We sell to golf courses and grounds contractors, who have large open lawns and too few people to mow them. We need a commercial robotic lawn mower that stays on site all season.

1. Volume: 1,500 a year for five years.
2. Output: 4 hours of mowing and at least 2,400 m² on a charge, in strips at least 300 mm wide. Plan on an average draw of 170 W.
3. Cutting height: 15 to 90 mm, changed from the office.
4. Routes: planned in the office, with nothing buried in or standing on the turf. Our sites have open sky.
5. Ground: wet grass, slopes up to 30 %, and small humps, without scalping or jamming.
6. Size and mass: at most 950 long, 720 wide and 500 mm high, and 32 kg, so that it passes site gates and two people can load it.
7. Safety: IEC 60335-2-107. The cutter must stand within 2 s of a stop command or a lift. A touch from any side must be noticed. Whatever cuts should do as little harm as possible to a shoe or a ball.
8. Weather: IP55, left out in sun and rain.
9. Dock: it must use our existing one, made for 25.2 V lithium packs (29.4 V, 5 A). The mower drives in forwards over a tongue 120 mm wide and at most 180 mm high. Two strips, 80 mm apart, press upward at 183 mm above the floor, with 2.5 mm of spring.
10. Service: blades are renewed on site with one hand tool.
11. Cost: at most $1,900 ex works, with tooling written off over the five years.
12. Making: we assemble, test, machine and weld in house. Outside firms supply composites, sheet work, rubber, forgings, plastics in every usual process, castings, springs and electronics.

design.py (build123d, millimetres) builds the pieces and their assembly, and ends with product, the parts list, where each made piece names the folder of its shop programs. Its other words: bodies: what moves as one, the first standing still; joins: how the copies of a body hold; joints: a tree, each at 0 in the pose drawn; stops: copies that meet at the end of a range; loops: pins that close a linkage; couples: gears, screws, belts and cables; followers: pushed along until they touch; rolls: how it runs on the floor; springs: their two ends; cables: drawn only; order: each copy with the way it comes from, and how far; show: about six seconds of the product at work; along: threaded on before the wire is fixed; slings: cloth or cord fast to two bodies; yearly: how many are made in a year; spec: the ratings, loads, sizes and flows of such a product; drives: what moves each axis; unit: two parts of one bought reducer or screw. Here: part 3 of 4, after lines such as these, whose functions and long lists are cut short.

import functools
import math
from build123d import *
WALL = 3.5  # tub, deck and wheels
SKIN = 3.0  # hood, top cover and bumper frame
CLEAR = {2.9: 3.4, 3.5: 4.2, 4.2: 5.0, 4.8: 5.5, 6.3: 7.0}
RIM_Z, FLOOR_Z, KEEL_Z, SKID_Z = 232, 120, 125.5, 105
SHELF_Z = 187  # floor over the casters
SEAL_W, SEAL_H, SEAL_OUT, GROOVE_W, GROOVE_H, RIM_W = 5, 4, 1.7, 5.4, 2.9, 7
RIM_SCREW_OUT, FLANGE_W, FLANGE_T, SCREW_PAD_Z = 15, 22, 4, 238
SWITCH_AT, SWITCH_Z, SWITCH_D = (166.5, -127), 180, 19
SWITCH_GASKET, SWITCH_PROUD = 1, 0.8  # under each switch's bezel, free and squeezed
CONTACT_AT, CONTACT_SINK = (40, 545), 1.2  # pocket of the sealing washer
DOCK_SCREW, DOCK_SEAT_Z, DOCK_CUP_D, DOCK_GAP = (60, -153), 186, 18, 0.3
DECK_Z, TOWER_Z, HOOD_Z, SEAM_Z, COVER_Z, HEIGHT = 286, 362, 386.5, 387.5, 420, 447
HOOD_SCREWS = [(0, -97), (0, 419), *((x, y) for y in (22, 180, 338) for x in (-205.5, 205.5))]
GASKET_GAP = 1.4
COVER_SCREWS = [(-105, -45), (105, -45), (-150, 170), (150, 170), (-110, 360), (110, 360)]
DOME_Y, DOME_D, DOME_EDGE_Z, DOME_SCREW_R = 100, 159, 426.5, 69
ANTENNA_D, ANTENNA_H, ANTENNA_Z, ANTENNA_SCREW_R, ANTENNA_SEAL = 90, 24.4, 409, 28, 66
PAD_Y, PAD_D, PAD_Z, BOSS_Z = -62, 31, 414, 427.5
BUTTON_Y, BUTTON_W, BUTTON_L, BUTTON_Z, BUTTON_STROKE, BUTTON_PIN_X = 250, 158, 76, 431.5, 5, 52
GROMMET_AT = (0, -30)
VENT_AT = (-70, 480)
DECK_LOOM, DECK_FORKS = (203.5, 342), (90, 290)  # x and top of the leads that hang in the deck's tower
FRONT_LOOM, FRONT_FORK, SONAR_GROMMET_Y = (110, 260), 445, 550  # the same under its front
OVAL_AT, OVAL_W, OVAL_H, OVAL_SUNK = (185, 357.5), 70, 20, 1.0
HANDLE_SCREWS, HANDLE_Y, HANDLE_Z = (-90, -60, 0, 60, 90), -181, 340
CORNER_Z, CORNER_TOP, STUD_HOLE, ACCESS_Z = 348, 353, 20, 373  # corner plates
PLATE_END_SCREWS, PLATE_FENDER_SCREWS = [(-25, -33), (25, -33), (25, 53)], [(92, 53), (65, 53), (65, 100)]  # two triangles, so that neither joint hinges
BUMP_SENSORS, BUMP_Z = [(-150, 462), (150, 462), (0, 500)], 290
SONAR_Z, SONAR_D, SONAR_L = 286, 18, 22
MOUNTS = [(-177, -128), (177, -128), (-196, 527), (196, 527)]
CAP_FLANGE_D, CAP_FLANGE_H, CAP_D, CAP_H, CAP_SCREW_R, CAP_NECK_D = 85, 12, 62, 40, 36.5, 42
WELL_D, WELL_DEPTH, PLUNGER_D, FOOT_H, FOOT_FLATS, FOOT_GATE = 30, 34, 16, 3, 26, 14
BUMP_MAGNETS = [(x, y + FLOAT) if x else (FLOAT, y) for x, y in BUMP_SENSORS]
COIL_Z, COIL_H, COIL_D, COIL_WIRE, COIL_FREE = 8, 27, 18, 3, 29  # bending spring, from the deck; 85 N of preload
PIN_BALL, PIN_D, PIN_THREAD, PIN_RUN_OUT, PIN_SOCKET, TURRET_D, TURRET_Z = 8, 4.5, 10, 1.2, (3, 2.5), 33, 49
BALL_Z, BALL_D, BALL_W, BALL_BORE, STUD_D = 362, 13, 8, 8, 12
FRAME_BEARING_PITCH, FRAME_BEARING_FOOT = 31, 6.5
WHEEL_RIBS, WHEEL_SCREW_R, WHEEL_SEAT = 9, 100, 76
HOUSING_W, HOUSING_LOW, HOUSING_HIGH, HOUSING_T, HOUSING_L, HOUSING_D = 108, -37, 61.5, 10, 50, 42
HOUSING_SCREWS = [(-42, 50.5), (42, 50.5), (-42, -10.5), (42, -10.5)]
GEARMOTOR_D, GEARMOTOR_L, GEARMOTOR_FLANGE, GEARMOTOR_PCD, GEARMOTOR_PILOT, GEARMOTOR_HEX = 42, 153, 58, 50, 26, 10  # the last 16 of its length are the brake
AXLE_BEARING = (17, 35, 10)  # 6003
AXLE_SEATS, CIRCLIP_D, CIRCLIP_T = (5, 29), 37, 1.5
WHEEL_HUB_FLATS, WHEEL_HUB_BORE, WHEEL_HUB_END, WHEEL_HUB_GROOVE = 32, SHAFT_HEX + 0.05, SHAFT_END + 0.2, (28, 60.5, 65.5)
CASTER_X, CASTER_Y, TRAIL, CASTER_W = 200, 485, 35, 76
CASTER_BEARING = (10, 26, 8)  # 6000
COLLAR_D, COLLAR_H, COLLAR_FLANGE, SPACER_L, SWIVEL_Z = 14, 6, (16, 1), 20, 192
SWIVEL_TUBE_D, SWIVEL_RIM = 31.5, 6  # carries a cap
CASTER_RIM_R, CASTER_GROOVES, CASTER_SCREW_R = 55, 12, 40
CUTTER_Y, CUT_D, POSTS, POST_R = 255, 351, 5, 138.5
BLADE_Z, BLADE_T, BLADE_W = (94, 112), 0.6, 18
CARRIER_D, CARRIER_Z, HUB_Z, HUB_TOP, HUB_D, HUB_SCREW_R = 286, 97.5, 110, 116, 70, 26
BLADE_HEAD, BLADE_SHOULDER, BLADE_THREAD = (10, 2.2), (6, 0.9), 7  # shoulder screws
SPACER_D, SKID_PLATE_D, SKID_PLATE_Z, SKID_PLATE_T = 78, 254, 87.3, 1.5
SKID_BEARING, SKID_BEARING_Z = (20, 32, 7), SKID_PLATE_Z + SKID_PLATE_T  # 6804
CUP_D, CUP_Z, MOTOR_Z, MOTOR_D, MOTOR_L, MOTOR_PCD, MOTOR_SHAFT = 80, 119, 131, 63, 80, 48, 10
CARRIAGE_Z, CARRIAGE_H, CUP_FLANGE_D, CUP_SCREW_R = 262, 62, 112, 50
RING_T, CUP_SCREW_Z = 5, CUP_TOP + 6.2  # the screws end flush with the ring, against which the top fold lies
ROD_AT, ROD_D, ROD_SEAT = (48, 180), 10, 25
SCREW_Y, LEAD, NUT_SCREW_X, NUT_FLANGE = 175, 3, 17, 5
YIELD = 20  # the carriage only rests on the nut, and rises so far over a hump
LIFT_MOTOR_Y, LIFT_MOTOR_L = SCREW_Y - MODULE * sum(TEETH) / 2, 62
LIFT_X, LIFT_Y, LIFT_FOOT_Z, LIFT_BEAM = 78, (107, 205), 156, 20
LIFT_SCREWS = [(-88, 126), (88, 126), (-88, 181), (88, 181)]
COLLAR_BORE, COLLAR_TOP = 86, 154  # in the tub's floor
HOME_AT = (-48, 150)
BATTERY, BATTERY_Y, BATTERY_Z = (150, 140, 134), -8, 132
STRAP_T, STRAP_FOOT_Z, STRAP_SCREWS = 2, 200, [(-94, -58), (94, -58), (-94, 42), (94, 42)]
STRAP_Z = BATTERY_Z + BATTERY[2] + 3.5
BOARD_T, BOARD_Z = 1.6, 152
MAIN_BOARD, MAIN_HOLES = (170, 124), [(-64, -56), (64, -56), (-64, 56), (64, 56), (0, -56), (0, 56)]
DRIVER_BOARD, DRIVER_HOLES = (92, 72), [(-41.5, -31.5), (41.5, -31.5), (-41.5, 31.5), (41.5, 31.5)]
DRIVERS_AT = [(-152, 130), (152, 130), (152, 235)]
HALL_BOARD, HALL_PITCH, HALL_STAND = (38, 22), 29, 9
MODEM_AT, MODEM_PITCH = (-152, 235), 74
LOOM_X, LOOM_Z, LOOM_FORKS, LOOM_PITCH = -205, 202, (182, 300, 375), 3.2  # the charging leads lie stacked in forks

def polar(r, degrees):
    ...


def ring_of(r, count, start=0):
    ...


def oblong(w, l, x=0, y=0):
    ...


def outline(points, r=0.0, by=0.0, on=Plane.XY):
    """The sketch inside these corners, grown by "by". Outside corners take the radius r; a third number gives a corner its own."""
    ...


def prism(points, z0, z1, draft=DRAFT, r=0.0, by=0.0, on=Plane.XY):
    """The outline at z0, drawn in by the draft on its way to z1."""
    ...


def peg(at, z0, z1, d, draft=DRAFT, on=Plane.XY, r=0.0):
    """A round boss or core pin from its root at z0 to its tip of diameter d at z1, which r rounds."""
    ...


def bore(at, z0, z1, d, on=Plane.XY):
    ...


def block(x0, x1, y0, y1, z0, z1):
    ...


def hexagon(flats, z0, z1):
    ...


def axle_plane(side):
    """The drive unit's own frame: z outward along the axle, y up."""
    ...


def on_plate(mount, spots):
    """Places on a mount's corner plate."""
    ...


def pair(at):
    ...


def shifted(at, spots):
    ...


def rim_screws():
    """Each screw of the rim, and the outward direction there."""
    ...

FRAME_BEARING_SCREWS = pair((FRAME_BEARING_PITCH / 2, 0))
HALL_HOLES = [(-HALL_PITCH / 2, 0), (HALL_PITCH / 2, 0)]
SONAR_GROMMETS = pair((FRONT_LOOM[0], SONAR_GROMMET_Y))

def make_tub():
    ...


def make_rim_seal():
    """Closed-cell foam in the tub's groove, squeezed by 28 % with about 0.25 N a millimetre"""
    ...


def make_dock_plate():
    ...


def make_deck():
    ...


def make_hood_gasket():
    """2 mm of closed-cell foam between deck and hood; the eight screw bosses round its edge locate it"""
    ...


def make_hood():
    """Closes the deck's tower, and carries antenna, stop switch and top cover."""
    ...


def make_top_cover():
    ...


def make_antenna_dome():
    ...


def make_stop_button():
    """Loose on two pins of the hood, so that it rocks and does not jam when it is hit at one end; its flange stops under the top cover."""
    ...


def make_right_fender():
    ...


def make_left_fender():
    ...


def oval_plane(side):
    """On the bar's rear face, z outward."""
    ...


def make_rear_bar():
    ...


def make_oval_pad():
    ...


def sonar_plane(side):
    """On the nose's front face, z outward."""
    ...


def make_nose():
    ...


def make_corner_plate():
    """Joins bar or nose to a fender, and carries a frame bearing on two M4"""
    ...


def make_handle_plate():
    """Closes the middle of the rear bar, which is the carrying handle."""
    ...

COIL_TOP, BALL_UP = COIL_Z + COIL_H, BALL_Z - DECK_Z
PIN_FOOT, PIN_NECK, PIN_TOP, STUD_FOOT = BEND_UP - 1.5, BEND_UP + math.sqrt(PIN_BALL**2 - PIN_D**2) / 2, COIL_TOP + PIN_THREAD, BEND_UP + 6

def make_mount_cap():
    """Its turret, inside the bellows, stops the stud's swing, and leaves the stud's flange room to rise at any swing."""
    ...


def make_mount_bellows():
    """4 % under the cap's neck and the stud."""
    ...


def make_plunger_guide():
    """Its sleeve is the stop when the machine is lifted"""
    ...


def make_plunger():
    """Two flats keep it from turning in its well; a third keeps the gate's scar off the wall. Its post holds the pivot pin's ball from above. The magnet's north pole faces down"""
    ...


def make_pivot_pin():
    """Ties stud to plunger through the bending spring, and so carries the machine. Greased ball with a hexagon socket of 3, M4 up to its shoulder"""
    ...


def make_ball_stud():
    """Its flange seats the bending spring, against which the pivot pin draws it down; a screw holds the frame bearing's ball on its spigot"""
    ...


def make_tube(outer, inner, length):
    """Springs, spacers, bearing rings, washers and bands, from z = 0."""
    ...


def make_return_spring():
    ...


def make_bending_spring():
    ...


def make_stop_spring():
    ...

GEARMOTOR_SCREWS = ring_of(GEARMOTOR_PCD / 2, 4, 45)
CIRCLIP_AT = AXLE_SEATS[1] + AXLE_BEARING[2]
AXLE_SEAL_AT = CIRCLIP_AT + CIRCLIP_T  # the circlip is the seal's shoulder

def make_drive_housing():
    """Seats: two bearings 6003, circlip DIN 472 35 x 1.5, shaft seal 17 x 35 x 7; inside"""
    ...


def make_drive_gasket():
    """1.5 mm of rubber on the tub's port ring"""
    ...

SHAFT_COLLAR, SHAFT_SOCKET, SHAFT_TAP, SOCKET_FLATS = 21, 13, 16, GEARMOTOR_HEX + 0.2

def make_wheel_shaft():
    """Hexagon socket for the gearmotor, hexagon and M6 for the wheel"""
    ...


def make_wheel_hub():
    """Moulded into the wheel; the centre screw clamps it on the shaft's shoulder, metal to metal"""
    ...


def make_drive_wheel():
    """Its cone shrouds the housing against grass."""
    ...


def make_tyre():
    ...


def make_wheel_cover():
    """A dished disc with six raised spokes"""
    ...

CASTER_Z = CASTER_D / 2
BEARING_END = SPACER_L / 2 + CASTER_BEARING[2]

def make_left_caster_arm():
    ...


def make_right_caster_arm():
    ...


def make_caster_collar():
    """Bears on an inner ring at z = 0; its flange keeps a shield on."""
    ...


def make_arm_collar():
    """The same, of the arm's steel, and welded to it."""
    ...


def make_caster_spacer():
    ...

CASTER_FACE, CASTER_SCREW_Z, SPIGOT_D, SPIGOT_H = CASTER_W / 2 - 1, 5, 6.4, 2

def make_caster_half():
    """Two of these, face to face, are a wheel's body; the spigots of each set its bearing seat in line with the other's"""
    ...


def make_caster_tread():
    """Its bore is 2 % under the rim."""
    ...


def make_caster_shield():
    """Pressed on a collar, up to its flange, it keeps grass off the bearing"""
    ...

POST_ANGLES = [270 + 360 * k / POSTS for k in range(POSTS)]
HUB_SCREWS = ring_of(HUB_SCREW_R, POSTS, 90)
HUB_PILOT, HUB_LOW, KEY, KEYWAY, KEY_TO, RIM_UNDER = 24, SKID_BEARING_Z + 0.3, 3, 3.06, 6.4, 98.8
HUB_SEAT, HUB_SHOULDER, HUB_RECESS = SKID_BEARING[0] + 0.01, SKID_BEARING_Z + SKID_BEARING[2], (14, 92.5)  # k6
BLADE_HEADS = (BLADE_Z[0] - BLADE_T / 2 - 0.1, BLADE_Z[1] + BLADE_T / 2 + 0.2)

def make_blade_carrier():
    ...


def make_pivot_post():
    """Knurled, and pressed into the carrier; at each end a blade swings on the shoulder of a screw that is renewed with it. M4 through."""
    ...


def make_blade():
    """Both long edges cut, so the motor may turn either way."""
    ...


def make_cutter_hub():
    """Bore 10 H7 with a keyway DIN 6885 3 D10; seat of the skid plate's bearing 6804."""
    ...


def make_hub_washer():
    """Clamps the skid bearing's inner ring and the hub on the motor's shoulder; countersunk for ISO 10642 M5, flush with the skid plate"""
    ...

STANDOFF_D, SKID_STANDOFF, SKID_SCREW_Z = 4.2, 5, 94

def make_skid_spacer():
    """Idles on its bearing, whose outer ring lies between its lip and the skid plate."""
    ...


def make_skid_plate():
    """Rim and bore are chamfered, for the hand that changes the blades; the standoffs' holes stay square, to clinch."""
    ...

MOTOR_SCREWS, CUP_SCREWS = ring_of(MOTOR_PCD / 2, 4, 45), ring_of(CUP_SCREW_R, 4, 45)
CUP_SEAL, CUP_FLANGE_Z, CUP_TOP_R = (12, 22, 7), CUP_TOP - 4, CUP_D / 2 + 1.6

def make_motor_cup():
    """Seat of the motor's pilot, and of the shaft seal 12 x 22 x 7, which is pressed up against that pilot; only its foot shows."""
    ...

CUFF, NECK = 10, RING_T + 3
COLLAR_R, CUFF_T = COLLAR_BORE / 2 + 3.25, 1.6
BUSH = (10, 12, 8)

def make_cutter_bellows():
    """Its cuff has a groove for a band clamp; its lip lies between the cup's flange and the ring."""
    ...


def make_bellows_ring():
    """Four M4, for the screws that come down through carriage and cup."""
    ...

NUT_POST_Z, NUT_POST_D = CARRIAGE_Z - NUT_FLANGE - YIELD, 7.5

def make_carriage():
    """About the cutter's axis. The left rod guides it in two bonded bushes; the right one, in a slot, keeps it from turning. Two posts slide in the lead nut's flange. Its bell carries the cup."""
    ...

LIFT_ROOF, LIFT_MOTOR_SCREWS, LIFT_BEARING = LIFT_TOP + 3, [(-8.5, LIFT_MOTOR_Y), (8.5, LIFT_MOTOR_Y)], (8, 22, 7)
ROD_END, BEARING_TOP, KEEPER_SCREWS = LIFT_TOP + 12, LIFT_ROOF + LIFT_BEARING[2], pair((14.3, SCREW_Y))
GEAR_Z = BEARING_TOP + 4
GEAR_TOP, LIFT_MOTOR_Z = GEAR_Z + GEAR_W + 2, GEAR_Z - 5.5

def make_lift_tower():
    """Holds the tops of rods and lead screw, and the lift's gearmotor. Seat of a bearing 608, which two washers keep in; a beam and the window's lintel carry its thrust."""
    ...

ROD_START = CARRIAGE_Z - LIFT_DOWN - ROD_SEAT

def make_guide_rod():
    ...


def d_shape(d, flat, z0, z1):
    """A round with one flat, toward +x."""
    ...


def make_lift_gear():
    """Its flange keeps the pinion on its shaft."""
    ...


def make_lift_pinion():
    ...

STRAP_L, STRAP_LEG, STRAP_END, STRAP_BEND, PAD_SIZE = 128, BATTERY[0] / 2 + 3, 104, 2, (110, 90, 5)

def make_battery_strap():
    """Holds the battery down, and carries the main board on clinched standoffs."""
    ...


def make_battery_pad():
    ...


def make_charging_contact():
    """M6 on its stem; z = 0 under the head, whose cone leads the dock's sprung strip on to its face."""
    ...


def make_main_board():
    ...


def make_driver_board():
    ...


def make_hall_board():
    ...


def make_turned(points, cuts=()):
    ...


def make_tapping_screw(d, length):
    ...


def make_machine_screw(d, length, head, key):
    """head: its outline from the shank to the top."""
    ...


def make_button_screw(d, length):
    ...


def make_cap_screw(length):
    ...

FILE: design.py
def make_countersunk_screw(d, length):
    return make_machine_screw(d, length, [(d / 2, -0.62 * d), (1.12 * d, 0)], {4: 2.5, 5: 3}[d])


def make_blade_screw():
    (head, h), (shoulder, l) = BLADE_HEAD, BLADE_SHOULDER
    return make_machine_screw(4, l + BLADE_THREAD, [(2, -l), (shoulder / 2, -l), (shoulder / 2, 0), (head / 2, 0), (head / 2, h / 2), (0.3 * head, h)], 3)


def make_nut(d, flats, height, collar=0):
    with BuildPart() as nut:
        add([hexagon(flats, 0, height), *([peg((0, 0), height, height + collar, 0.8 * flats, 20)] if collar else [])])
        Hole(d / 2)
    return nut.part


def bearing_rings(d, outside, width):
    race = d + 0.32 * (outside - d)
    return make_tube(race, d, width), make_tube(outside, race + 0.6, width)


def make_shaft_seal(d, outside, width):
    r, o = d / 2 - 0.1, outside / 2
    return make_turned([(r, width - 2.5), (r, width - 3.5), (r + 1.6, width - 3), (r + 1.8, width - 1.2), (o - 1.5, width - 1.2), (o - 1.5, 0), (o, 0), (o, width), (r + 0.8, width)])


def make_circlip():
    with BuildPart() as clip:
        add(make_tube(CIRCLIP_D, 30.2, CIRCLIP_T))
        add(block(0, CIRCLIP_D, -3, 3, 0, CIRCLIP_T), mode=Mode.SUBTRACT)
    return clip.part


def make_frame_bearing():
    """The housing of a spherical flange bearing, about its ball's centre."""
    low, ring, half = CORNER_TOP - BALL_Z, 2.5, FRAME_BEARING_PITCH / 2 + 6.5
    with BuildPart() as housing:
        extrude(outline([(half, -5), (half, 5), (0, 12), (-half, 5), (-half, -5), (0, -12)], 4, on=Plane.XY.offset(low)), FRAME_BEARING_FOOT, dir=(0, 0, 1))
        add(bore((0, 0), low, ring, 18))
        Sphere(BALL_D / 2 + 0.05, mode=Mode.SUBTRACT)
        add([peg((0, 0), low, -ring, 12.2, 24), *(bore(at, low, 0, 4.3) for at in FRAME_BEARING_SCREWS)], mode=Mode.SUBTRACT)
    return housing.part


def make_frame_bearing_ball():
    with BuildPart() as ball:
        Sphere(BALL_D / 2)
        Box(BALL_D + 1, BALL_D + 1, BALL_W, mode=Mode.INTERSECT)
        Hole(BALL_BORE / 2)
    return ball.part


def make_swivel_cap():
    """Soft, and 3 % under its tube."""
    r = 0.97 * SWIVEL_TUBE_D / 2
    return make_turned([(r, 0), (r + 1.5, 0), (r + 1.5, 25, 3), (0, 25), (0, 23.5), (r, 23.5, 1.5)])


LUG_T, LUG_L, LUG_D = 0.8, 19, 4.6


def make_ring_terminal():
    """Its barrel points to -y."""
    with BuildPart() as lug:
        add([bore((0, 0), 0, LUG_T, 12), block(-2, 2, 0, 7 - LUG_L, 0, LUG_T), bore((0, LUG_D / 2), LUG_L - 8, LUG_L, LUG_D, Plane.XZ)])
        Hole(3.2)
    return lug.part


def make_o_ring(d, cord):
    with BuildPart() as ring:
        Torus((d + cord) / 2, cord / 2)
    return ring.part


def make_gearmotor_case():
    r, f, end = GEARMOTOR_D / 2, GEARMOTOR_FLANGE / 2, -GEARMOTOR_L
    return make_turned([(0, end), (r - 2, end), (r, end + 2), (r, -72), (r - 1, -72), (r - 1, -66), (r, -66), (r, -5), (f, -5), (f, 0), (GEARMOTOR_PILOT / 2 - 0.02, 0), (GEARMOTOR_PILOT / 2 - 0.02, 3), (6.05, 3), (6.05, -20), (0, -20)],
                       [bore(at, -5, 0, 4.5) for at in GEARMOTOR_SCREWS])


def make_gearmotor_output():
    with BuildPart() as output:
        add([bore((0, 0), -19.9, 4.5, 12), hexagon(GEARMOTOR_HEX, 4.5, AXLE_SEATS[0] + SHAFT_SOCKET - 1)])
    return output.part


def make_cutter_motor_case():
    r, top, spigot = MOTOR_D / 2, MOTOR_Z + MOTOR_L, CUP_SEAL[1] / 2 - 0.02
    return make_turned([(6.05, MOTOR_Z - 2), (spigot, MOTOR_Z - 2), (spigot, MOTOR_Z), (r, MOTOR_Z), (r, top - 8), (r - 4, top - 4), (14, top - 4), (13, top), (0, top), (0, MOTOR_Z + 30), (6.05, MOTOR_Z + 30)],
                       [bore(at, MOTOR_Z, MOTOR_Z + 10, 4) for at in MOTOR_SCREWS])


KEY_Z, SHAFT_LOW = (HUB_TOP - 17, HUB_TOP - 3), HUB_RECESS[1] + 0.5


def make_cutter_motor_shaft():
    r = MOTOR_SHAFT / 2
    return make_turned([(2.5, SHAFT_LOW), (r - 0.5, SHAFT_LOW), (r - 0.01, SHAFT_LOW + 0.5), (r - 0.01, HUB_TOP), (5.75, HUB_TOP), (6, HUB_TOP + 0.8), (6, MOTOR_Z + 29.9), (0, MOTOR_Z + 29.9), (0, SHAFT_LOW + 13), (2.5, SHAFT_LOW + 13)],
                       [block(r - 1.8, r, -KEY / 2, KEY / 2, *KEY_Z)])


def make_key():
    with BuildPart() as key:
        add(block(MOTOR_SHAFT / 2 - 1.8, MOTOR_SHAFT / 2 + 1.2, -KEY / 2, KEY / 2, *KEY_Z))
    return key.part


def make_lift_motor_case():
    """Its face is z = 0: pilot 7, two M3 on 17, shaft 4 x 12 with a flat 8 long."""
    return make_turned([(0, -LIFT_MOTOR_L), (12.2, -LIFT_MOTOR_L), (12.2, -22), (12.5, -22), (12.5, 0), (3.5, 0), (3.5, 2.5), (2.03, 2.5), (2.03, -10), (0, -10)], [bore((x, 0), 0, -6, 3) for x, _ in LIFT_MOTOR_SCREWS])


def make_lift_motor_shaft():
    with BuildPart() as shaft:
        add([bore((0, 0), -9.9, 4, 4), d_shape(4, 3.5, 4, 12)])
    return shaft.part


LEAD_END = GEAR_TOP - 0.3


def make_lead_screw():
    """Tr12 x 3, bought with its ends machined."""
    with BuildPart() as screw:
        add([bore((0, 0), COLLAR_TOP - 9, COLLAR_TOP + 2, 7.94), bore((0, 0), COLLAR_TOP + 2, LIFT_ROOF, 12), bore((0, 0), LIFT_ROOF, GEAR_Z - 2, 8), d_shape(8, 7, GEAR_Z - 2, LEAD_END)])
        add(bore((0, 0), LEAD_END, LEAD_END - 10, 4), mode=Mode.SUBTRACT)
    return screw.part


def make_lead_nut():
    low, top = CARRIAGE_Z - NUT_FLANGE, CARRIAGE_Z + YIELD + 4
    with BuildPart() as nut:
        extrude(outline(oblong(2 * NUT_SCREW_X + 14, 22), 8, on=Plane.XY.offset(low)), NUT_FLANGE, dir=(0, 0, 1))
        add(bore((0, 0), CARRIAGE_Z, top, 20))
        add([bore((0, 0), low, top, 12.2), *(bore(at, low, CARRIAGE_Z, NUT_POST_D + 1) for at in pair((NUT_SCREW_X, 0)))], mode=Mode.SUBTRACT)
    return nut.part

def make_switch_body(d, length, button):
    """A sealed panel switch; its bezel bears on z = 0."""
    return make_turned([(0, -length), (d / 2 - 1.5, -length), (d / 2 - 1.5, -14), (d / 2, -14), (d / 2, 0), (d / 2 + 1.5, 0), (d / 2 + 1.5, 2), (d / 2 + 1, 2.5), (button / 2 + 0.05, 2.5), (button / 2 + 0.05, -10), (0, -10)])


def make_switch_button(d, stroke, top):
    return make_turned([(0, stroke - 10), (d / 2, stroke - 10), (d / 2, top - 0.5), (d / 2 - 0.5, top), (0, top)])


def make_battery():
    with BuildPart() as battery:
        Box(*BATTERY, align=(Align.CENTER, Align.CENTER, Align.MIN))
        fillet(battery.edges().filter_by(Axis.Z), 8)
        chamfer(battery.faces().sort_by(Axis.Z)[-1].edges(), 2)
    return battery.part


def make_antenna():
    r, h = ANTENNA_D / 2, ANTENNA_H
    return make_turned([(0, -10), (6, -10), (6, 0), (r, 0), (r, 10), (r - 6, 10), (r - 6, 17), (r - 15, 17), (r - 15, h), (0, h)], [bore(at, 0, 8, 4) for at in ring_of(ANTENNA_SCREW_R, 3, 90)])


def make_modem():
    with BuildPart() as modem:
        add([prism(oblong(MODEM_PITCH - 12, 46), 0, 17, 1, 3), prism(oblong(MODEM_PITCH + 9, 14), 0, 2, 1, 3)])
        add([bore(at, 0, 2, CLEAR[2.9]) for at in pair((MODEM_PITCH / 2, 0))], mode=Mode.SUBTRACT)
    return modem.part


def make_vent():
    return make_turned([(3, -10), (6, -10), (6, 0), (8.5, 0), (8.5, 5), (7.5, 6), (0, 6), (0, 3), (3, 3)])


def make_grommet(wall):
    return make_turned([(1.2, -wall - 2), (7, -wall - 2), (7.5, -wall), (6.15, -wall), (6.15, 0), (8.5, 0), (8, 2), (1.2, 2)])


def make_sonar():
    """The panel's face is z = 0."""
    r = SONAR_D / 2
    return make_turned([(0, -SONAR_L), (r - 1, -SONAR_L), (r - 1, -14), (r, -14), (r, 0), (r + 2, 0), (r + 2, 1), (r + 1, 1.5), (0, 1.5)])


def make_disc(d, height):
    return make_turned([(0, 0), (d / 2, 0), (d / 2, height), (0, height)])


# Places

UP, DOWN, RIGHT, LEFT, AHEAD, BEHIND = (0, 0, 1), (0, 0, -1), (1, 0, 0), (-1, 0, 0), (0, 1, 0), (0, -1, 0)
FLIP = Rot(0, 180, 0)
AXLES = [axle_plane(side).location for side in (-1, 1)]
SWIVELS = [Pos(*at, SWIVEL_Z) for at in pair((CASTER_X, CASTER_Y))]
HUBS = [Plane((side * CASTER_X, CASTER_Y - TRAIL, CASTER_Z), x_dir=BEHIND, z_dir=(side, 0, 0)).location for side in (-1, 1)]
PAIRS = [SWIVELS[0] * FLIP, HUBS[0], SWIVELS[1] * FLIP, HUBS[1]]  # middles of the casters' bearing pairs, z toward the arm's bends
CUTTER, LEAD_SCREW, LIFT_MOTOR = Pos(0, CUTTER_Y, 0), Pos(0, SCREW_Y, 0), Pos(0, LIFT_MOTOR_Y, 0)
SEATS = [Pos(*at, DECK_Z) for at in MOUNTS]
PIVOTS = [Pos(*shifted((0, CUTTER_Y), [polar(POST_R, a)])[0], 0) * Rot(0, 0, a) for a in POST_ANGLES]
BLADES = [pivot * Pos(0, 0, z - BLADE_T / 2) for z in BLADE_Z for pivot in PIVOTS]
CORNERS = [Pos(*MOUNTS[0], CORNER_TOP) * FLIP, Pos(*MOUNTS[1], CORNER_Z), Pos(*MOUNTS[2], CORNER_Z) * Rot(0, 0, 180), Pos(*MOUNTS[3], CORNER_TOP) * Rot(180, 0, 0)]
MAIN = Pos(0, BATTERY_Y, STRAP_Z + 8)
DRIVERS = [Pos(*at, BOARD_Z) for at in DRIVERS_AT]
HALLS = [*(Pos(*at, DECK_Z - WELL_DEPTH - 2.5 - HALL_STAND) * FLIP for at in MOUNTS), *(Pos(*at, DECK_Z - WALL - HALL_STAND) * FLIP for at in BUMP_SENSORS), Pos(*HOME_AT, LIFT_ROOF + HALL_STAND) * Rot(0, 0, 90)]
SONARS = [sonar_plane(side).location for side in (-1, 1)]
POWER_SWITCH, STOP_SWITCH = Pos(*SWITCH_AT, SWITCH_Z - SWITCH_PROUD) * FLIP, Pos(0, BUTTON_Y, HOOD_Z + SWITCH_PROUD)
LUG_Z = SHELF_Z + WALL + 1.6 + 5.2  # on a contact's washer and nut

# Sockets on the boards
MAIN_PLUGS = {"battery": (-42, 47), "thermistor": (-58, -20), "charger": (-70, 42), "left power": (44, 46), "right power": (57, 39), "cutter power": (72, 39),
              "left bus": (-78, 26), "modem": (-78, 10), "lift motor": (-78, -7), "home": (-78, -23), "front left": (-78, -33), "rear left": (-78, -43),
              "cutter bus": (78, 19), "right bus": (78, 2), "front right": (78, -14), "rear right": (78, -26), "power switch": (78, -39),
              "left bump": (-62, -44), "left sonar": (-48, -44), "middle bump": (-48, -56), "rain": (-34, -56), "stop": (-17, -56), "antenna": (22, -56), "right bump": (37, -56), "right sonar": (51, -56)}
DRIVER_PLUGS = {"power": (-36, -13), "bus": (-39, 16), "phases": (38, -12), "hall": (38.5, 16)}
HALL_PLUG = (0, 6.5)


def spots(points, z, turn=Location()):
    return [Pos(*at, z) * turn for at in points]


if __name__ == "__main__":
    axle_inner, axle_outer = bearing_rings(*AXLE_BEARING)
    caster_inner, caster_outer = bearing_rings(*CASTER_BEARING)
    lift_inner, lift_outer = bearing_rings(*LIFT_BEARING)
    skid_inner, skid_outer = bearing_rings(*SKID_BEARING)
    small, long, large = make_tapping_screw(2.9, 9.5), make_tapping_screw(3.5, 13), make_tapping_screw(4.2, 13)
    rim_screw, mount_screw, frame_screw, handle_screw = make_tapping_screw(4.2, 16), make_tapping_screw(3.5, 22), make_tapping_screw(4.8, 16), make_tapping_screw(6.3, 19)
    m3, m4, m5, m6 = make_button_screw(3, 6), make_button_screw(4, 8), make_button_screw(5, 20), make_button_screw(6, 12)
    cup_screw, motor_screw, gearmotor_screw, carrier_screw = make_button_screw(4, 16), make_button_screw(4, 12), make_cap_screw(12), make_countersunk_screw(4, 16)
    housing, gasket, shaft, wheel, tyre, wheel_cover = make_drive_housing(), make_drive_gasket(), make_wheel_shaft(), make_drive_wheel(), make_tyre(), make_wheel_cover()
    gearmotor, output, circlip, axle_seal, insert = make_gearmotor_case(), make_gearmotor_output(), make_circlip(), make_shaft_seal(17, 35, 7), make_turned([(2.5, -10), (3, -10), (3, 0), (2.5, 0)])
    collar, spacer, half, tread, shield, lock_nut = make_caster_collar(), make_caster_spacer(), make_caster_half(), make_caster_tread(), make_caster_shield(), make_nut(10, 16, 8.4, 3)
    cap, bellows, guide, plunger, stud = make_mount_cap(), make_mount_bellows(), make_plunger_guide(), make_plunger(), make_ball_stud()
    frame_bearing, frame_ball, arm_collar, swivel_cap, lug = make_frame_bearing(), make_frame_bearing_ball(), make_arm_collar(), make_swivel_cap(), make_ring_terminal()
    return_spring, bending_spring, stop_spring, o_ring, magnet = make_return_spring(), make_bending_spring(), make_stop_spring(), make_o_ring(34, 2), make_disc(10, 3)
    post, blade, rod, bush, contact = make_pivot_post(), make_blade(), make_guide_rod(), make_tube(BUSH[1], BUSH[0] + 0.08, BUSH[2]), make_charging_contact()
    corner_plate, oval_pad, driver_board, hall_board = make_corner_plate(), make_oval_pad(), make_driver_board(), make_hall_board()
    wide_washer, washer, sealing_washer, nut = make_tube(18, 6.4, 1.6), make_tube(12, 6.4, 1.6), make_tube(12, 6, 1.5), make_nut(6, 10, 5.2)
    small_lock_nut, washer_3, washer_4, bonded_seal, small_o_ring = make_nut(6, 10, 5.2, 1.8), make_tube(9, 3.2, 0.8), make_tube(12, 4.3, 1), make_tube(7.2, 4.1, 1), make_o_ring(5, 1)
    board_standoff, skid_standoff, cup_washer, blade_screw = make_tube(STANDOFF_D, 3, 8), make_tube(STANDOFF_D, 3, SKID_STANDOFF), make_tube(9, 4.3, 0.8), make_blade_screw()
    wheel_hub, pivot_pin, sonar, sonar_nut, deck_grommet = make_wheel_hub(), make_pivot_pin(), make_sonar(), make_nut(SONAR_D, 24, 4), make_grommet(WALL)
    bearing_seats = [Pos(0, 0, SPACER_L / 2), Pos(0, 0, -BEARING_END)]
    assembly = Compound(children=[
        Location() * make_tub(),  # Tub-1
        Pos(0, 0, RIM_Z - GROOVE_H) * make_rim_seal(),  # Rim seal-1
        Location() * make_deck(),  # Deck-1
        *[at * rim_screw for at in spots([at for at, _ in rim_screws()], SCREW_PAD_Z)],  # Rim screw
        Location() * make_dock_plate(),  # Dock plate-1
        *[at * rim_screw for at in spots(pair(DOCK_SCREW), DOCK_SEAT_Z, FLIP)],  # Dock screw
        POWER_SWITCH * make_switch_body(SWITCH_D, 28, 16),  # Power switch-1
        POWER_SWITCH * make_switch_button(16, 1.5, 4),  # Power switch button-1
        POWER_SWITCH * Pos(0, 0, -SWITCH_PROUD) * make_tube(SWITCH_D + 3, SWITCH_D, SWITCH_GASKET),  # Power switch gasket-1
        Pos(*SWITCH_AT, SWITCH_Z + WALL) * make_nut(SWITCH_D, 22, 3),  # Power switch nut-1
        *[at * contact for at in spots(pair(CONTACT_AT), SHELF_Z)],  # Charging contact
        *[at * sealing_washer for at in spots(pair(CONTACT_AT), SHELF_Z)],  # Contact sealing washer
        *[at * washer for at in spots(pair(CONTACT_AT), SHELF_Z + WALL)],  # Contact washer
        *[at * nut for at in spots(pair(CONTACT_AT), SHELF_Z + WALL + 1.6)],  # Contact nut
        *[at * lug for at in spots(pair(CONTACT_AT), LUG_Z)],  # Ring terminal
        *[at * small_lock_nut for at in spots(pair(CONTACT_AT), LUG_Z + LUG_T)],  # Terminal nut
        Pos(*VENT_AT, DECK_Z) * make_vent(),  # Vent-1
        Pos(*VENT_AT, DECK_Z - WALL - 6) * make_nut(12, 18, 6),  # Vent nut-1
        Pos(0, 0, TOWER_Z - GASKET_GAP) * make_hood_gasket(),  # Hood gasket-1
        Location() * make_hood(),  # Hood-1
        *[at * long for at in spots(HOOD_SCREWS, TOWER_Z + 2.5)],  # Hood screw
        Location() * make_top_cover(),  # Top cover-1
        *[at * rim_screw for at in spots(COVER_SCREWS, HOOD_Z - SKIN, FLIP)],  # Cover screw
        *[at * small_o_ring for at in spots(COVER_SCREWS, SEAM_Z - 0.4)],  # Cover O-ring
        Pos(0, DOME_Y, 0) * make_antenna_dome(),  # Antenna dome-1
        *[at * small for at in spots(shifted((0, DOME_Y), ring_of(DOME_SCREW_R, 4, 45)), COVER_Z - SKIN, FLIP)],  # Dome screw
        Pos(0, DOME_Y, ANTENNA_Z) * make_antenna(),  # Antenna-1
        Pos(0, DOME_Y, ANTENNA_Z - 0.75) * make_o_ring(ANTENNA_SEAL, 2),  # Antenna O-ring-1
        *[at * m4 for at in spots(shifted((0, DOME_Y), ring_of(ANTENNA_SCREW_R, 3, 90)), ANTENNA_Z - SKIN, FLIP)],  # Antenna screw
        Pos(0, PAD_Y - 2, PAD_Z - SKIN - 3) * make_disc(16, 3),  # Rain sensor-1
        Pos(*GROMMET_AT, HOOD_Z) * make_grommet(SKIN),  # Grommet-1
        *[at * deck_grommet for at in spots(SONAR_GROMMETS, DECK_Z)],  # Deck grommet
        Pos(0, BUTTON_Y, 0) * make_stop_button(),  # Stop button-1
        *[at * stop_spring for at in spots(pair((BUTTON_PIN_X, BUTTON_Y)), HOOD_Z)],  # Stop spring
        STOP_SWITCH * make_switch_body(16, 24, 9),  # Stop switch-1
        STOP_SWITCH * make_switch_button(9, BUTTON_STROKE + 0.5, 18 - SWITCH_PROUD),  # Stop switch plunger-1
        STOP_SWITCH * Pos(0, 0, -SWITCH_PROUD) * make_tube(19, 16, SWITCH_GASKET),  # Stop switch gasket-1
        Pos(0, BUTTON_Y, HOOD_Z - SKIN - 3) * make_nut(16, 19, 3),  # Stop switch nut-1
        *[axle * Pos(*at, 0) * insert for axle in AXLES for at in HOUSING_SCREWS],  # Housing insert
        *[axle * Pos(0, 0, -1.5) * gasket for axle in AXLES],  # Drive gasket
        *[axle * housing for axle in AXLES],  # Drive housing
        *[axle * Pos(*at, HOUSING_T) * m5 for axle in AXLES for at in HOUSING_SCREWS],  # Housing screw, thread lock
        *[axle * gearmotor for axle in AXLES],  # Wheel gearmotor
        *[axle * output for axle in AXLES],  # Wheel gearmotor output
        *[axle * Pos(*at, -5) * FLIP * gearmotor_screw for axle in AXLES for at in GEARMOTOR_SCREWS],  # Gearmotor screw, thread lock
        *[axle * shaft for axle in AXLES],  # Wheel shaft
        *[axle * Pos(0, 0, z) * axle_inner for axle in AXLES for z in AXLE_SEATS],  # Axle bearing inner ring
        *[axle * Pos(0, 0, z) * axle_outer for axle in AXLES for z in AXLE_SEATS],  # Axle bearing outer ring
        *[axle * Pos(0, 0, CIRCLIP_AT) * circlip for axle in AXLES],  # Circlip
        *[axle * Pos(0, 0, AXLE_SEAL_AT) * axle_seal for axle in AXLES],  # Axle seal
        *[axle * wheel_hub for axle in AXLES],  # Wheel hub
        *[axle * wheel for axle in AXLES],  # Drive wheel
        *[axle * tyre for axle in AXLES],  # Tyre
        *[axle * Pos(0, 0, WHEEL_HUB_END) * wide_washer for axle in AXLES],  # Wheel washer
        *[axle * Pos(0, 0, WHEEL_HUB_END + 1.6) * m6 for axle in AXLES],  # Wheel screw, thread lock
        *[axle * wheel_cover for axle in AXLES],  # Wheel cover
        *[axle * Pos(*at, WHEEL_SEAT + 2.5) * long for axle in AXLES for at in ring_of(WHEEL_SCREW_R, 3)],  # Wheel cover screw
        Pos(-CASTER_X, CASTER_Y, 0) * make_left_caster_arm(),  # Left caster arm-1
        Pos(CASTER_X, CASTER_Y, 0) * make_right_caster_arm(),  # Right caster arm-1
        *[at * Pos(0, 0, BEARING_END) * arm_collar for at in PAIRS],  # Arm collar
        *[at * FLIP * Pos(0, 0, BEARING_END) * collar for at in PAIRS],  # Caster collar
        *[at * Pos(0, 0, -SPACER_L / 2) * spacer for at in PAIRS],  # Caster spacer
        *[at * seat * caster_inner for at in PAIRS for seat in bearing_seats],  # Caster bearing inner ring
        *[at * seat * caster_outer for at in PAIRS for seat in bearing_seats],  # Caster bearing outer ring
        *[at * FLIP * Pos(0, 0, BEARING_END + COLLAR_H) * lock_nut for at in PAIRS],  # Caster nut
        *[at * Pos(0, 0, BEARING_END - 1) * swivel_cap for at in SWIVELS],  # Swivel cap
        *[hub * Rot(a, 0, 0) * half for hub in HUBS for a in (0, 180)],  # Caster wheel half
        *[hub * tread for hub in HUBS],  # Caster tread
        *[hub * Rot(a, 0, 0) * Pos(*at, CASTER_SCREW_Z) * long for hub in HUBS for a in (0, 180) for at in ring_of(CASTER_SCREW_R, 2, 45)],  # Caster screw
        *[hub * Rot(a, 0, 0) * shield for hub in HUBS for a in (0, 180)],  # Caster shield
        *[at * rod for at in spots(pair(ROD_AT), ROD_START)],  # Guide rod
        LEAD_SCREW * Pos(0, 0, COLLAR_TOP - 10) * make_tube(10, 8, 10),  # Lead screw bush-1
        LEAD_SCREW * make_lead_screw(),  # Lead screw-1
        LEAD_SCREW * make_lead_nut(),  # Lead screw nut-1
        *[LEAD_SCREW * at * washer_4 for at in spots(pair((NUT_SCREW_X, 0)), NUT_POST_Z, FLIP)],  # Nut washer
        *[LEAD_SCREW * at * long for at in spots(pair((NUT_SCREW_X, 0)), NUT_POST_Z - 1, FLIP)],  # Nut screw
        Location() * make_lift_tower(),  # Lift tower-1
        *[at * large for at in spots(LIFT_SCREWS, LIFT_FOOT_Z + WALL)],  # Tower screw
        LEAD_SCREW * Pos(0, 0, LIFT_ROOF) * lift_inner,  # Lift bearing inner ring-1
        LEAD_SCREW * Pos(0, 0, LIFT_ROOF) * lift_outer,  # Lift bearing outer ring-1
        *[at * washer_3 for at in spots(KEEPER_SCREWS, BEARING_TOP)],  # Keeper washer
        *[at * small for at in spots(KEEPER_SCREWS, BEARING_TOP + 0.8)],  # Keeper screw
        LEAD_SCREW * make_lift_gear(),  # Lift gear-1
        LEAD_SCREW * Pos(0, 0, GEAR_TOP) * washer_4,  # Gear washer-1
        LEAD_SCREW * Pos(0, 0, GEAR_TOP + 1) * m4,  # Gear screw, thread lock-1
        LIFT_MOTOR * Pos(0, 0, LIFT_MOTOR_Z) * make_lift_motor_case(),  # Lift gearmotor-1
        LIFT_MOTOR * Pos(0, 0, LIFT_MOTOR_Z) * make_lift_motor_shaft(),  # Lift gearmotor output-1
        LIFT_MOTOR * make_lift_pinion(),  # Lift pinion-1
        *[at * m3 for at in spots(LIFT_MOTOR_SCREWS, LIFT_MOTOR_Z + 3)],  # Lift motor screw, thread lock
        CUTTER * make_carriage(),  # Carriage-1
        *[Pos(*pair(ROD_AT)[0], z) * bush for z in (CARRIAGE_Z, CARRIAGE_Z + CARRIAGE_H - BUSH[2])],  # Guide bush
        Pos(*HOME_AT, CARRIAGE_Z + CARRIAGE_H - 3) * magnet,  # Home magnet-1
        CUTTER * make_motor_cup(),  # Motor cup-1
        CUTTER * Pos(0, 0, CUP_FLANGE_Z - RING_T) * make_bellows_ring(),  # Bellows ring-1
        *[CUTTER * at * cup_washer for at in spots(CUP_SCREWS, CUP_SCREW_Z)],  # Cup washer
        *[CUTTER * at * cup_screw for at in spots(CUP_SCREWS, CUP_SCREW_Z + 0.8)],  # Cup screw, thread lock
        CUTTER * make_cutter_bellows(),  # Cutter bellows-1
        CUTTER * Pos(0, 0, COLLAR_TOP - CUFF + 2) * make_tube(2 * (COLLAR_R + CUFF_T) + 1.2, 2 * (COLLAR_R + CUFF_T), 5),  # Bellows clamp-1
        CUTTER * Pos(0, 0, MOTOR_Z - 2) * FLIP * make_shaft_seal(*CUP_SEAL),  # Cutter seal-1
        CUTTER * make_cutter_motor_case(),  # Cutter motor-1
        CUTTER * make_cutter_motor_shaft(),  # Cutter motor shaft-1
        *[CUTTER * at * bonded_seal for at in spots(MOTOR_SCREWS, MOTOR_Z - 5)],  # Motor screw seal
        *[CUTTER * at * motor_screw for at in spots(MOTOR_SCREWS, MOTOR_Z - 5, FLIP)],  # Cutter motor screw, thread lock
        CUTTER * make_key(),  # Key-1
        CUTTER * make_cutter_hub(),  # Cutter hub-1
        CUTTER * make_hub_washer(),  # Hub washer-1
        CUTTER * Pos(0, 0, SKID_PLATE_Z) * FLIP * make_countersunk_screw(5, 16),  # Hub screw, thread lock-1
        CUTTER * make_blade_carrier(),  # Blade carrier-1
        CUTTER * make_skid_spacer(),  # Skid spacer-1
        CUTTER * Pos(0, 0, SKID_PLATE_Z) * make_skid_plate(),  # Skid plate-1
        *[CUTTER * at * skid_standoff for at in spots(HUB_SCREWS, SKID_PLATE_Z)],  # Skid standoff
        *[CUTTER * at * m3 for at in spots(HUB_SCREWS, SKID_SCREW_Z)],  # Skid screw, thread lock
        CUTTER * Pos(0, 0, SKID_BEARING_Z) * skid_inner,  # Skid bearing inner ring-1
        CUTTER * Pos(0, 0, SKID_BEARING_Z) * skid_outer,  # Skid bearing outer ring-1
        *[CUTTER * at * carrier_screw for at in spots(HUB_SCREWS, HUB_TOP)],  # Carrier screw, thread lock
        *[pivot * post for pivot in PIVOTS],  # Pivot post
        *[at * blade for at in BLADES],  # Blade
        *[pivot * end * blade_screw for end in (Pos(0, 0, BLADE_HEADS[0]) * FLIP, Pos(0, 0, BLADE_HEADS[1])) for pivot in PIVOTS],  # Blade screw, thread lock
        Pos(0, BATTERY_Y, BATTERY_Z) * make_battery(),  # Battery-1
        Pos(0, BATTERY_Y, STRAP_Z - PAD_SIZE[2]) * make_battery_pad(),  # Battery pad-1
        Pos(0, BATTERY_Y, 0) * make_battery_strap(),  # Battery strap-1
        *[at * large for at in spots(STRAP_SCREWS, STRAP_FOOT_Z + STRAP_T)],  # Strap screw
        *[MAIN * at * board_standoff for at in spots(MAIN_HOLES, -8)],  # Board standoff
        MAIN * make_main_board(),  # Main board-1
        *[MAIN * at * m3 for at in spots(MAIN_HOLES, BOARD_T)],  # Main board screw
        *[at * driver_board for at in DRIVERS],  # Driver board
        *[board * at * small for board in DRIVERS for at in spots(DRIVER_HOLES, BOARD_T)],  # Driver board screw
        *[at * hall_board for at in HALLS],  # Hall board
        *[board * at * small for board in HALLS for at in spots(HALL_HOLES, BOARD_T)],  # Hall board screw
        Pos(*MODEM_AT, BOARD_Z) * make_modem(),  # Modem-1
        *[at * small for at in spots(shifted(MODEM_AT, pair((MODEM_PITCH / 2, 0))), BOARD_Z + 2)],  # Modem screw
        *[seat * plunger for seat in SEATS],  # Plunger
        *[seat * Pos(0, 0, -WELL_DEPTH) * magnet for seat in SEATS],  # Lift magnet
        *[seat * Pos(0, 0, FOOT_H - WELL_DEPTH) * return_spring for seat in SEATS],  # Return spring
        *[seat * Pos(0, 0, 0.75) * o_ring for seat in SEATS],  # Mount O-ring
        *[seat * guide for seat in SEATS],  # Plunger guide
        *[seat * Pos(0, 0, COIL_Z) * bending_spring for seat in SEATS],  # Bending spring
        *[seat * stud for seat in SEATS],  # Ball stud
        *[seat * pivot_pin for seat in SEATS],  # Pivot pin, thread lock
        *[seat * cap for seat in SEATS[:2]],  # Rear mount cap
        *[seat * cap for seat in SEATS[2:]],  # Front mount cap
        *[seat * at * mount_screw for seat in SEATS for at in spots(ring_of(CAP_SCREW_R, 4), CAP_FLANGE_H)],  # Mount screw
        *[seat * bellows for seat in SEATS[:2]],  # Rear mount bellows
        *[seat * bellows for seat in SEATS[2:]],  # Front mount bellows
        *[at * frame_bearing for at in spots(MOUNTS, BALL_Z)],  # Frame bearing
        *[at * frame_ball for at in spots(MOUNTS, BALL_Z)],  # Frame bearing ball
        *[at * motor_screw for mount in MOUNTS for at in spots(shifted(mount, FRAME_BEARING_SCREWS), CORNER_TOP + FRAME_BEARING_FOOT)],  # Frame bearing screw, thread lock
        *[at * washer_4 for at in spots(MOUNTS, BALL_Z + BALL_W / 2)],  # Stud washer
        *[at * rim_screw for at in spots(MOUNTS, BALL_Z + BALL_W / 2 + 1)],  # Stud screw
        *[at * corner_plate for at in CORNERS],  # Corner plate
        Location() * make_rear_bar(),  # Rear bar-1
        Location() * make_left_fender(),  # Left fender-1
        Location() * make_right_fender(),  # Right fender-1
        Location() * make_nose(),  # Nose-1
        *[at * frame_screw for mount in MOUNTS for at in spots(on_plate(mount, PLATE_END_SCREWS + PLATE_FENDER_SCREWS), CORNER_Z, FLIP)],  # Frame screw
        *[oval_plane(side).offset(-OVAL_SUNK).location * oval_pad for side in (-1, 1)],  # Oval pad
        Pos(0, HANDLE_Y, HANDLE_Z) * make_handle_plate(),  # Handle plate-1
        *[Pos(x, HANDLE_Y, HANDLE_Z - 1.6) * wide_washer for x in HANDLE_SCREWS[::4]],  # Handle washer
        *[Pos(x, HANDLE_Y, HANDLE_Z - 1.6 * (x in HANDLE_SCREWS[::4])) * FLIP * handle_screw for x in HANDLE_SCREWS],  # Handle screw
        *[at * magnet for at in spots(BUMP_MAGNETS, BUMP_Z)],  # Bump magnet
        *[at * sonar for at in SONARS],  # Ultrasonic sensor
        *[at * Pos(0, 0, -SKIN - 4) * sonar_nut for at in SONARS],  # Sensor nut
    ])


# The product

BLUE, BLACK, ORANGE, RUBBER, STEEL = "#33444e plastic", "#343537 plastic", "#a83e24 plastic", "#252726 rubber", "stainless steel"


def made(name, material, finish, folder=None, **more):
    return {name: {"folder": folder or name.lower().replace(" ", "_"), "material": material, "finish": finish, **more}}


def bought(what, *names, **more):
    return {name: {"bought": what, **more} for name in names}


def thread(male, d, pitch, z0, z1, at=(0, 0)):
    return {"male": male, "d": d, "pitch": pitch, "from": [*at, z0], "to": [*at, z1]}


def some(name, *numbers):
    return [f"{name}-{k}" for k in numbers]


def every(name, count, group=0):
    """So many copies of a piece; group 1 is the next so many, and so on."""
    return some(name, *range(group * count + 1, (group + 1) * count + 1))


def ones(*names):
    return [f"{name}-1" for name in names]


def put(copies, way, travel):
    return {"put": [copies] if isinstance(copies, str) else copies, "from": way, "travel": travel}


def group(name, first, *steps):
    return {"group": name, "steps": [{"put": [first] if isinstance(first, str) else first}, *steps]}


def bearing(name, k):
    return [f"{name} bearing inner ring-{k}", f"{name} bearing outer ring-{k}"]


def hinge(name, on, at, axis, **more):
    return {"name": name, "type": "hinge", "on": on, "moves": name, "at": list(at), "axis": axis, **more}


def slide(name, on, at, axis, travel, **more):
    return {"name": name, "type": "slide", "on": on, "moves": name, "at": list(at), "axis": axis, "range": travel, **more}


def cable(d, colour, *corners, riding=0, on="carriage"):
    """A lead through these corners, with round bends; its first points ride on a body that moves."""
    points = [Vector(c) for c in corners]
    ways = [(b - a).normalized() for a, b in zip(points, points[1:])]
    through = [(points[0], ways[0])]
    for p, u, v in zip(points[1:], ways, ways[1:]):
        back = 3.6 * d * math.tan(math.acos(u.dot(v)) / 2)
        through += [(p - u * back, u), (p + v * back, v)]
    through.append((points[-1], ways[-1]))
    return {"d": d, "finish": f"{colour} rubber", "through": [[on if k < riding else "chassis", list(p), list(way)] for k, (p, way) in enumerate(through)]}


def socket_at(board, at, rise=0):
    return tuple((board * Pos(*at, BOARD_T + rise)).position)


def from_main(plug, rise, lane, level):
    """Up from a socket of the main board, out past the battery strap, and down to the level of its loom."""
    x, y, z = socket_at(MAIN, MAIN_PLUGS[plug], rise)
    return [socket_at(MAIN, MAIN_PLUGS[plug]), (x, y, z), (lane, y, z), (lane, y, level)]

def to_contact(rise, place, at):
    """From the main board through the tub's forks, at this place in their stack, to a ring terminal."""
    (x, y), level, lug = at, LOOM_Z + LOOM_PITCH * place, LUG_Z + LUG_D / 2
    return [*from_main("charger", rise, -142, level), (LOOM_X, 60, level), (LOOM_X, LOOM_FORKS[-1] + 15, level), (x, y - 80, level), (x, y - 30, lug), (x, y - LUG_L, lug)]


def front_level(place):
    return FRONT_LOOM[1] - LOOM_PITCH * (3 - place)


def under_deck(plug, side, place, to):
    """From the main board through the deck's forks, at this place in their stack, and forward as far as y = to."""
    x, y, z = socket_at(MAIN, MAIN_PLUGS[plug])
    lane, level, front, drop = side * DECK_LOOM[0], DECK_LOOM[1] - LOOM_PITCH * place, side * FRONT_LOOM[0], FRONT_FORK - 40 - LOOM_PITCH * place
    return [(x, y, z), (x, y, level), (lane, DECK_FORKS[0] - 30, level), (lane, DECK_FORKS[-1] + 25, level), (front, drop, level), (front, drop, front_level(place)), (front, to, front_level(place))]


def to_socket(board, at, level):
    x, y, z = socket_at(board, at)
    return [(x, y, level), (x, y, z)]


SIDES = [("left", LEFT, RIGHT), ("right", RIGHT, LEFT)]  # name, outward, inward
MOUNT_NAMES = ["rear left", "rear right", "front left", "front right"]
MOUNT_CAPS = every("Rear mount cap", 2) + every("Front mount cap", 2)
MOUNT_BELLOWS = every("Rear mount bellows", 2) + every("Front mount bellows", 2)
ARMS = ones("Left caster arm", "Right caster arm")
WHEEL_MOTOR = "planetary geared motor 42 mm, 150:1, 15 N m, brushless 24 V 80 W with Hall encoder and spring-applied brake 0.07 N m, 2 W"
CUTTER_MOTOR = "brushless motor 63 mm, 24 V 200 W, 0.8 N m at 2400 rpm, with Hall encoder"
LIFT_GEARMOTOR = "geared motor 25 mm, 34:1, 24 V 5 W, 0.15 N m, with encoder and suppression capacitors"
LEAD_UNIT = "lead screw Tr12x3 with acetal flange nut"
POWER_UNIT, STOP_UNIT = "sealed latching push switch 19 mm, 36 V 3 A, with nut", "sealed stop switch 16 mm, normally closed, 36 V 3 A, with nut"

PIECES = {
    **made("Tub", "PP-GF30", "#2b3b46 plastic"), **made("Deck", "ASA", BLUE), **made("Hood", "ASA", BLUE), **made("Top cover", "ASA", BLUE),
    **made("Rim seal", "foam", "black foam"), **made("Hood gasket", "foam", "black foam"), **made("Dock plate", "ASA", ORANGE),
    **made("Antenna dome", "ASA", "#2d2f2e plastic"), **made("Stop button", "ASA", "#c8401f plastic"), **made("Stop spring", "stainless steel 304", STEEL),
    **made("Rear bar", "ASA", BLACK), **made("Left fender", "ASA", BLACK), **made("Right fender", "ASA", BLACK), **made("Nose", "ASA", BLACK), **made("Oval pad", "ASA", "#232426 plastic"),
    **made("Corner plate", "aluminium 5052-H32", "black anodised aluminium"), **made("Handle plate", "aluminium 5052-H32", "black anodised aluminium"),
    **made("Rear mount cap", "ASA", ORANGE, "mount_cap"), **made("Front mount cap", "ASA", BLACK, "mount_cap"),
    **made("Rear mount bellows", "silicone", "#a83e24 rubber", "mount_bellows"), **made("Front mount bellows", "silicone", RUBBER, "mount_bellows"),
    **made("Plunger guide", "acetal (POM)", "white plastic"), **made("Plunger", "PA6-GF30", "black plastic"), **made("Ball stud", "PA6-GF30", "black plastic"),
    **made("Return spring", "stainless steel 304", STEEL), **made("Bending spring", "stainless steel 304", STEEL), **made("Pivot pin, thread lock", "stainless steel 303", STEEL, "pivot_pin", threads=[thread(True, 4, 0.7, PIN_TOP, COIL_TOP + PIN_RUN_OUT)]),
    **made("Drive housing", "aluminium A380", "#2a2a2c paint"), **made("Drive gasket", "rubber EPDM", RUBBER), **made("Wheel shaft", "stainless steel 303", STEEL),
    **made("Wheel hub", "aluminium 6061-T6", "black anodised aluminium"), **made("Drive wheel", "PP-GF30", "#1f2021 plastic"), **made("Tyre", "TPE", RUBBER), **made("Wheel cover", "ASA", BLACK),
    **made("Left caster arm", "structural steel S355", "#1d1e1e paint"), **made("Right caster arm", "structural steel S355", "#1d1e1e paint"), **made("Arm collar", "structural steel S355", "#1d1e1e paint"),
    **made("Caster collar", "stainless steel 304", STEEL), **made("Caster spacer", "stainless steel 304", STEEL),
    **made("Caster wheel half", "PP-GF30", BLACK), **made("Caster tread", "rubber NR", "#1a1c1b rubber"), **made("Caster shield", "PA6", "black plastic"),
    **made("Guide rod", "hardened shaft steel", "steel"), **made("Lift tower", "PA6-GF30", "black plastic"), **made("Carriage", "PA6-GF30", "#d9d5c8 plastic"),
    **made("Lift gear", "acetal (POM)", "black plastic"), **made("Lift pinion", "PA6", "white plastic"),
    **made("Motor cup", "aluminium A380", "#55565a paint"), **made("Cutter bellows", "rubber EPDM", RUBBER), **made("Bellows ring", "aluminium 5052-H32", "aluminium"),
    **made("Cutter hub", "aluminium 6061-T6", "dark grey anodised aluminium"), **made("Hub washer", "stainless steel 303", STEEL),
    **made("Blade carrier", "aluminium A380", "#45464a paint"), **made("Pivot post", "stainless steel 420", STEEL), **made("Blade", "stainless steel 420", STEEL),
    **made("Skid spacer", "PA6-GF30", "#3a3b3e plastic"), **made("Skid plate", "aluminium 5052-H32", "dark grey anodised aluminium"),
    **made("Battery strap", "aluminium 5052-H32", "aluminium"), **made("Battery pad", "foam", "black foam"), **made("Charging contact", "brass C360", "nickel"),
    **made("Main board", "FR4", "green"), **made("Driver board", "FR4", "green"), **made("Hall board", "FR4", "green"),
    **bought("TAPPING 2.9x9.5", "Driver board screw", "Hall board screw", "Modem screw", "Dome screw", "Keeper screw", finish=STEEL),
    **bought("TAPPING 3.5x13", "Hood screw", "Wheel cover screw", "Caster screw", "Nut screw", finish=STEEL), **bought("TAPPING 3.5x22", "Mount screw", finish=STEEL),
    **bought("TAPPING 4.2x13", "Tower screw", "Strap screw"), **bought("TAPPING 4.2x16", "Rim screw", "Dock screw", "Cover screw", "Stud screw", finish=STEEL),
    **bought("TAPPING 4.8x16", "Frame screw", finish=STEEL), **bought("TAPPING 6.3x19", "Handle screw", finish="blackened steel"),
    **bought("ISO7380 M3x6", "Lift motor screw, thread lock", "Main board screw", "Skid screw, thread lock", finish=STEEL), **bought("ISO7380 M4x8", "Antenna screw", "Gear screw, thread lock", finish=STEEL),
    **bought("blade shoulder screw M4, shoulder 6 x 0.9, head 10, hardened", "Blade screw, thread lock", material="stainless steel 420", finish=STEEL, threads=[thread(True, 4, 0.7, -BLADE_SHOULDER[1], -BLADE_SHOULDER[1] - BLADE_THREAD)]),
    **bought("ISO7380 M4x16", "Cup screw, thread lock", finish=STEEL), **bought("ISO7089 M4", "Cup washer", finish=STEEL),
    **bought("ISO7380 M4x12", "Cutter motor screw, thread lock", "Frame bearing screw, thread lock", finish=STEEL), **bought("ISO10642 M5x16", "Hub screw, thread lock", finish=STEEL), **bought("ISO7380 M5x20", "Housing screw, thread lock", finish=STEEL),
    **bought("ISO7380 M6x12", "Wheel screw, thread lock", finish=STEEL), **bought("ISO4762 M4x12", "Gearmotor screw, thread lock"), **bought("ISO10642 M4x16", "Carrier screw, thread lock", finish=STEEL),
    **bought("ISO7040 M10", "Caster nut", finish=STEEL), **bought("ISO4032 M6", "Contact nut"), **bought("ISO7040 M6", "Terminal nut"), **bought("ISO4035 M12x1.5", "Vent nut"), **bought("ISO7089 M6", "Contact washer"),
    **bought("wide washer ISO 7093 6", "Wheel washer", "Handle washer", material="stainless steel 304", finish=STEEL),
    **bought("wide washer ISO 7093 4", "Gear washer", "Stud washer", "Nut washer", material="stainless steel 304", finish=STEEL), **bought("wide washer ISO 7093 3", "Keeper washer", material="stainless steel 304", finish=STEEL),
    **bought("bonded seal M4, 4.1 x 7.2 x 1, with NBR lip", "Motor screw seal", material="stainless steel 304", finish=STEEL), **bought("sealing washer 6 x 12 x 1.5", "Contact sealing washer", material="rubber EPDM", finish=RUBBER),
    **bought("INSERT M5x10", "Housing insert"), **bought("STANDOFF M3x8", "Board standoff"), **bought("STANDOFF M3x5", "Skid standoff"),
    **bought("BEARING 6003-2RS", "Axle bearing inner ring", "Axle bearing outer ring", material="bearing steel 100Cr6", finish="steel"),
    **bought("BEARING 6000-2RS", "Caster bearing inner ring", "Caster bearing outer ring", material="bearing steel 100Cr6", finish="steel"),
    **bought("BEARING 608-2RS", "Lift bearing inner ring", "Lift bearing outer ring", material="bearing steel 100Cr6", finish="steel"),
    **bought("BEARING 6804-2RS", "Skid bearing inner ring", "Skid bearing outer ring", material="bearing steel 100Cr6", finish="steel"),
    **bought("MAGNET 10x3", "Lift magnet", "Home magnet", "Bump magnet"), **bought("ORING 34x2", "Mount O-ring"), **bought("ORING 66x2", "Antenna O-ring"), **bought("ORING 5x1", "Cover O-ring"),
    **bought("spherical flange bearing 8, polymer, two bolts on 31, 700 N axial", "Frame bearing", "Frame bearing ball", material="PA6-GF30", finish="black plastic"),
    **bought("ring terminal M6, 1.5 mm2", "Ring terminal", material="copper", finish="tin"), **bought("end cap 31 x 25", "Swivel cap", material="rubber EPDM", finish=RUBBER),
    **bought("circlip DIN 472 35 x 1.5", "Circlip", material="spring steel", finish="blackened steel", flexible=True), **bought("parallel key DIN 6885 3 x 3 x 14", "Key", material="steel C45", finish="steel"),
    **bought("shaft seal 17 x 35 x 7", "Axle seal", material="rubber NBR", finish=RUBBER), **bought("shaft seal 12 x 22 x 7", "Cutter seal", material="rubber NBR", finish=RUBBER),
    **bought("PTFE-lined bush 10 x 12 x 8", "Guide bush", material="phosphor bronze", finish="bronze"), **bought("polymer bush 8 x 10 x 10", "Lead screw bush", material="acetal (POM)", finish="yellow plastic"),
    **bought("band clamp 96 x 5", "Bellows clamp", material="stainless steel 304", finish=STEEL, flexible=True),
    **bought("cable grommet 12 x 3", "Grommet", material="rubber EPDM", finish=RUBBER), **bought("cable grommet 12 x 3.5", "Deck grommet", material="rubber EPDM", finish=RUBBER),
    **bought("membrane vent M12x1.5", "Vent", material="PA6", finish="black plastic", threads=[thread(True, 12, 1.5, 0, -10)]),
    **bought(WHEEL_MOTOR, "Wheel gearmotor", finish="aluminium", grams=1270), **bought(WHEEL_MOTOR, "Wheel gearmotor output", finish="steel", grams=30),
    **bought(CUTTER_MOTOR, "Cutter motor", finish="aluminium", grams=1150, threads=[thread(False, 4, 0.7, MOTOR_Z, MOTOR_Z + 10, at) for at in MOTOR_SCREWS]),
    **bought(CUTTER_MOTOR, "Cutter motor shaft", finish="steel", grams=50, threads=[thread(False, 5, 0.8, SHAFT_LOW, SHAFT_LOW + 13)]),
    **bought(LIFT_GEARMOTOR, "Lift gearmotor", finish="steel", grams=105, threads=[thread(False, 3, 0.5, 0, -6, (x, 0)) for x, _ in LIFT_MOTOR_SCREWS]),
    **bought(LIFT_GEARMOTOR, "Lift gearmotor output", finish="steel", grams=3),
    **bought(LEAD_UNIT, "Lead screw", material="stainless steel 304", finish=STEEL, grams=135, threads=[thread(False, 4, 0.7, LEAD_END, LEAD_END - 10)]),
    **bought(LEAD_UNIT, "Lead screw nut", material="acetal (POM)", finish="white plastic", grams=10),
    **bought(POWER_UNIT, "Power switch", finish=ORANGE, grams=16, threads=[thread(True, SWITCH_D, 1, 0, -14)]), **bought(POWER_UNIT, "Power switch button", finish=ORANGE, grams=2),
    **bought("panel gasket 19 x 22 x 1", "Power switch gasket", material="rubber EPDM", finish=RUBBER), **bought("panel gasket 16 x 19 x 1", "Stop switch gasket", material="rubber EPDM", finish=RUBBER),
    **bought("panel nut M19x1", "Power switch nut", material="brass C360", finish="nickel", threads=[thread(False, SWITCH_D, 1, 0, 3)]),
    **bought(STOP_UNIT, "Stop switch", finish="black plastic", grams=12, threads=[thread(True, 16, 1, 0, -14)]), **bought(STOP_UNIT, "Stop switch plunger", finish="red plastic", grams=2),
    **bought("panel nut M16x1", "Stop switch nut", material="brass C360", finish="nickel", threads=[thread(False, 16, 1, 0, 3)]),
    **bought("lithium-ion battery pack 25.2 V 35 Ah, 882 Wh, with protection board and thermistor", "Battery", finish="#1f5fb4 plastic", grams=4300),
    **bought("RTK satellite antenna with receiver, 90 x 24.4, 5 V 1 W", "Antenna", finish="white plastic", grams=140, threads=[thread(False, 4, 0.7, 0, 8, at) for at in ring_of(ANTENNA_SCREW_R, 3, 90)]),
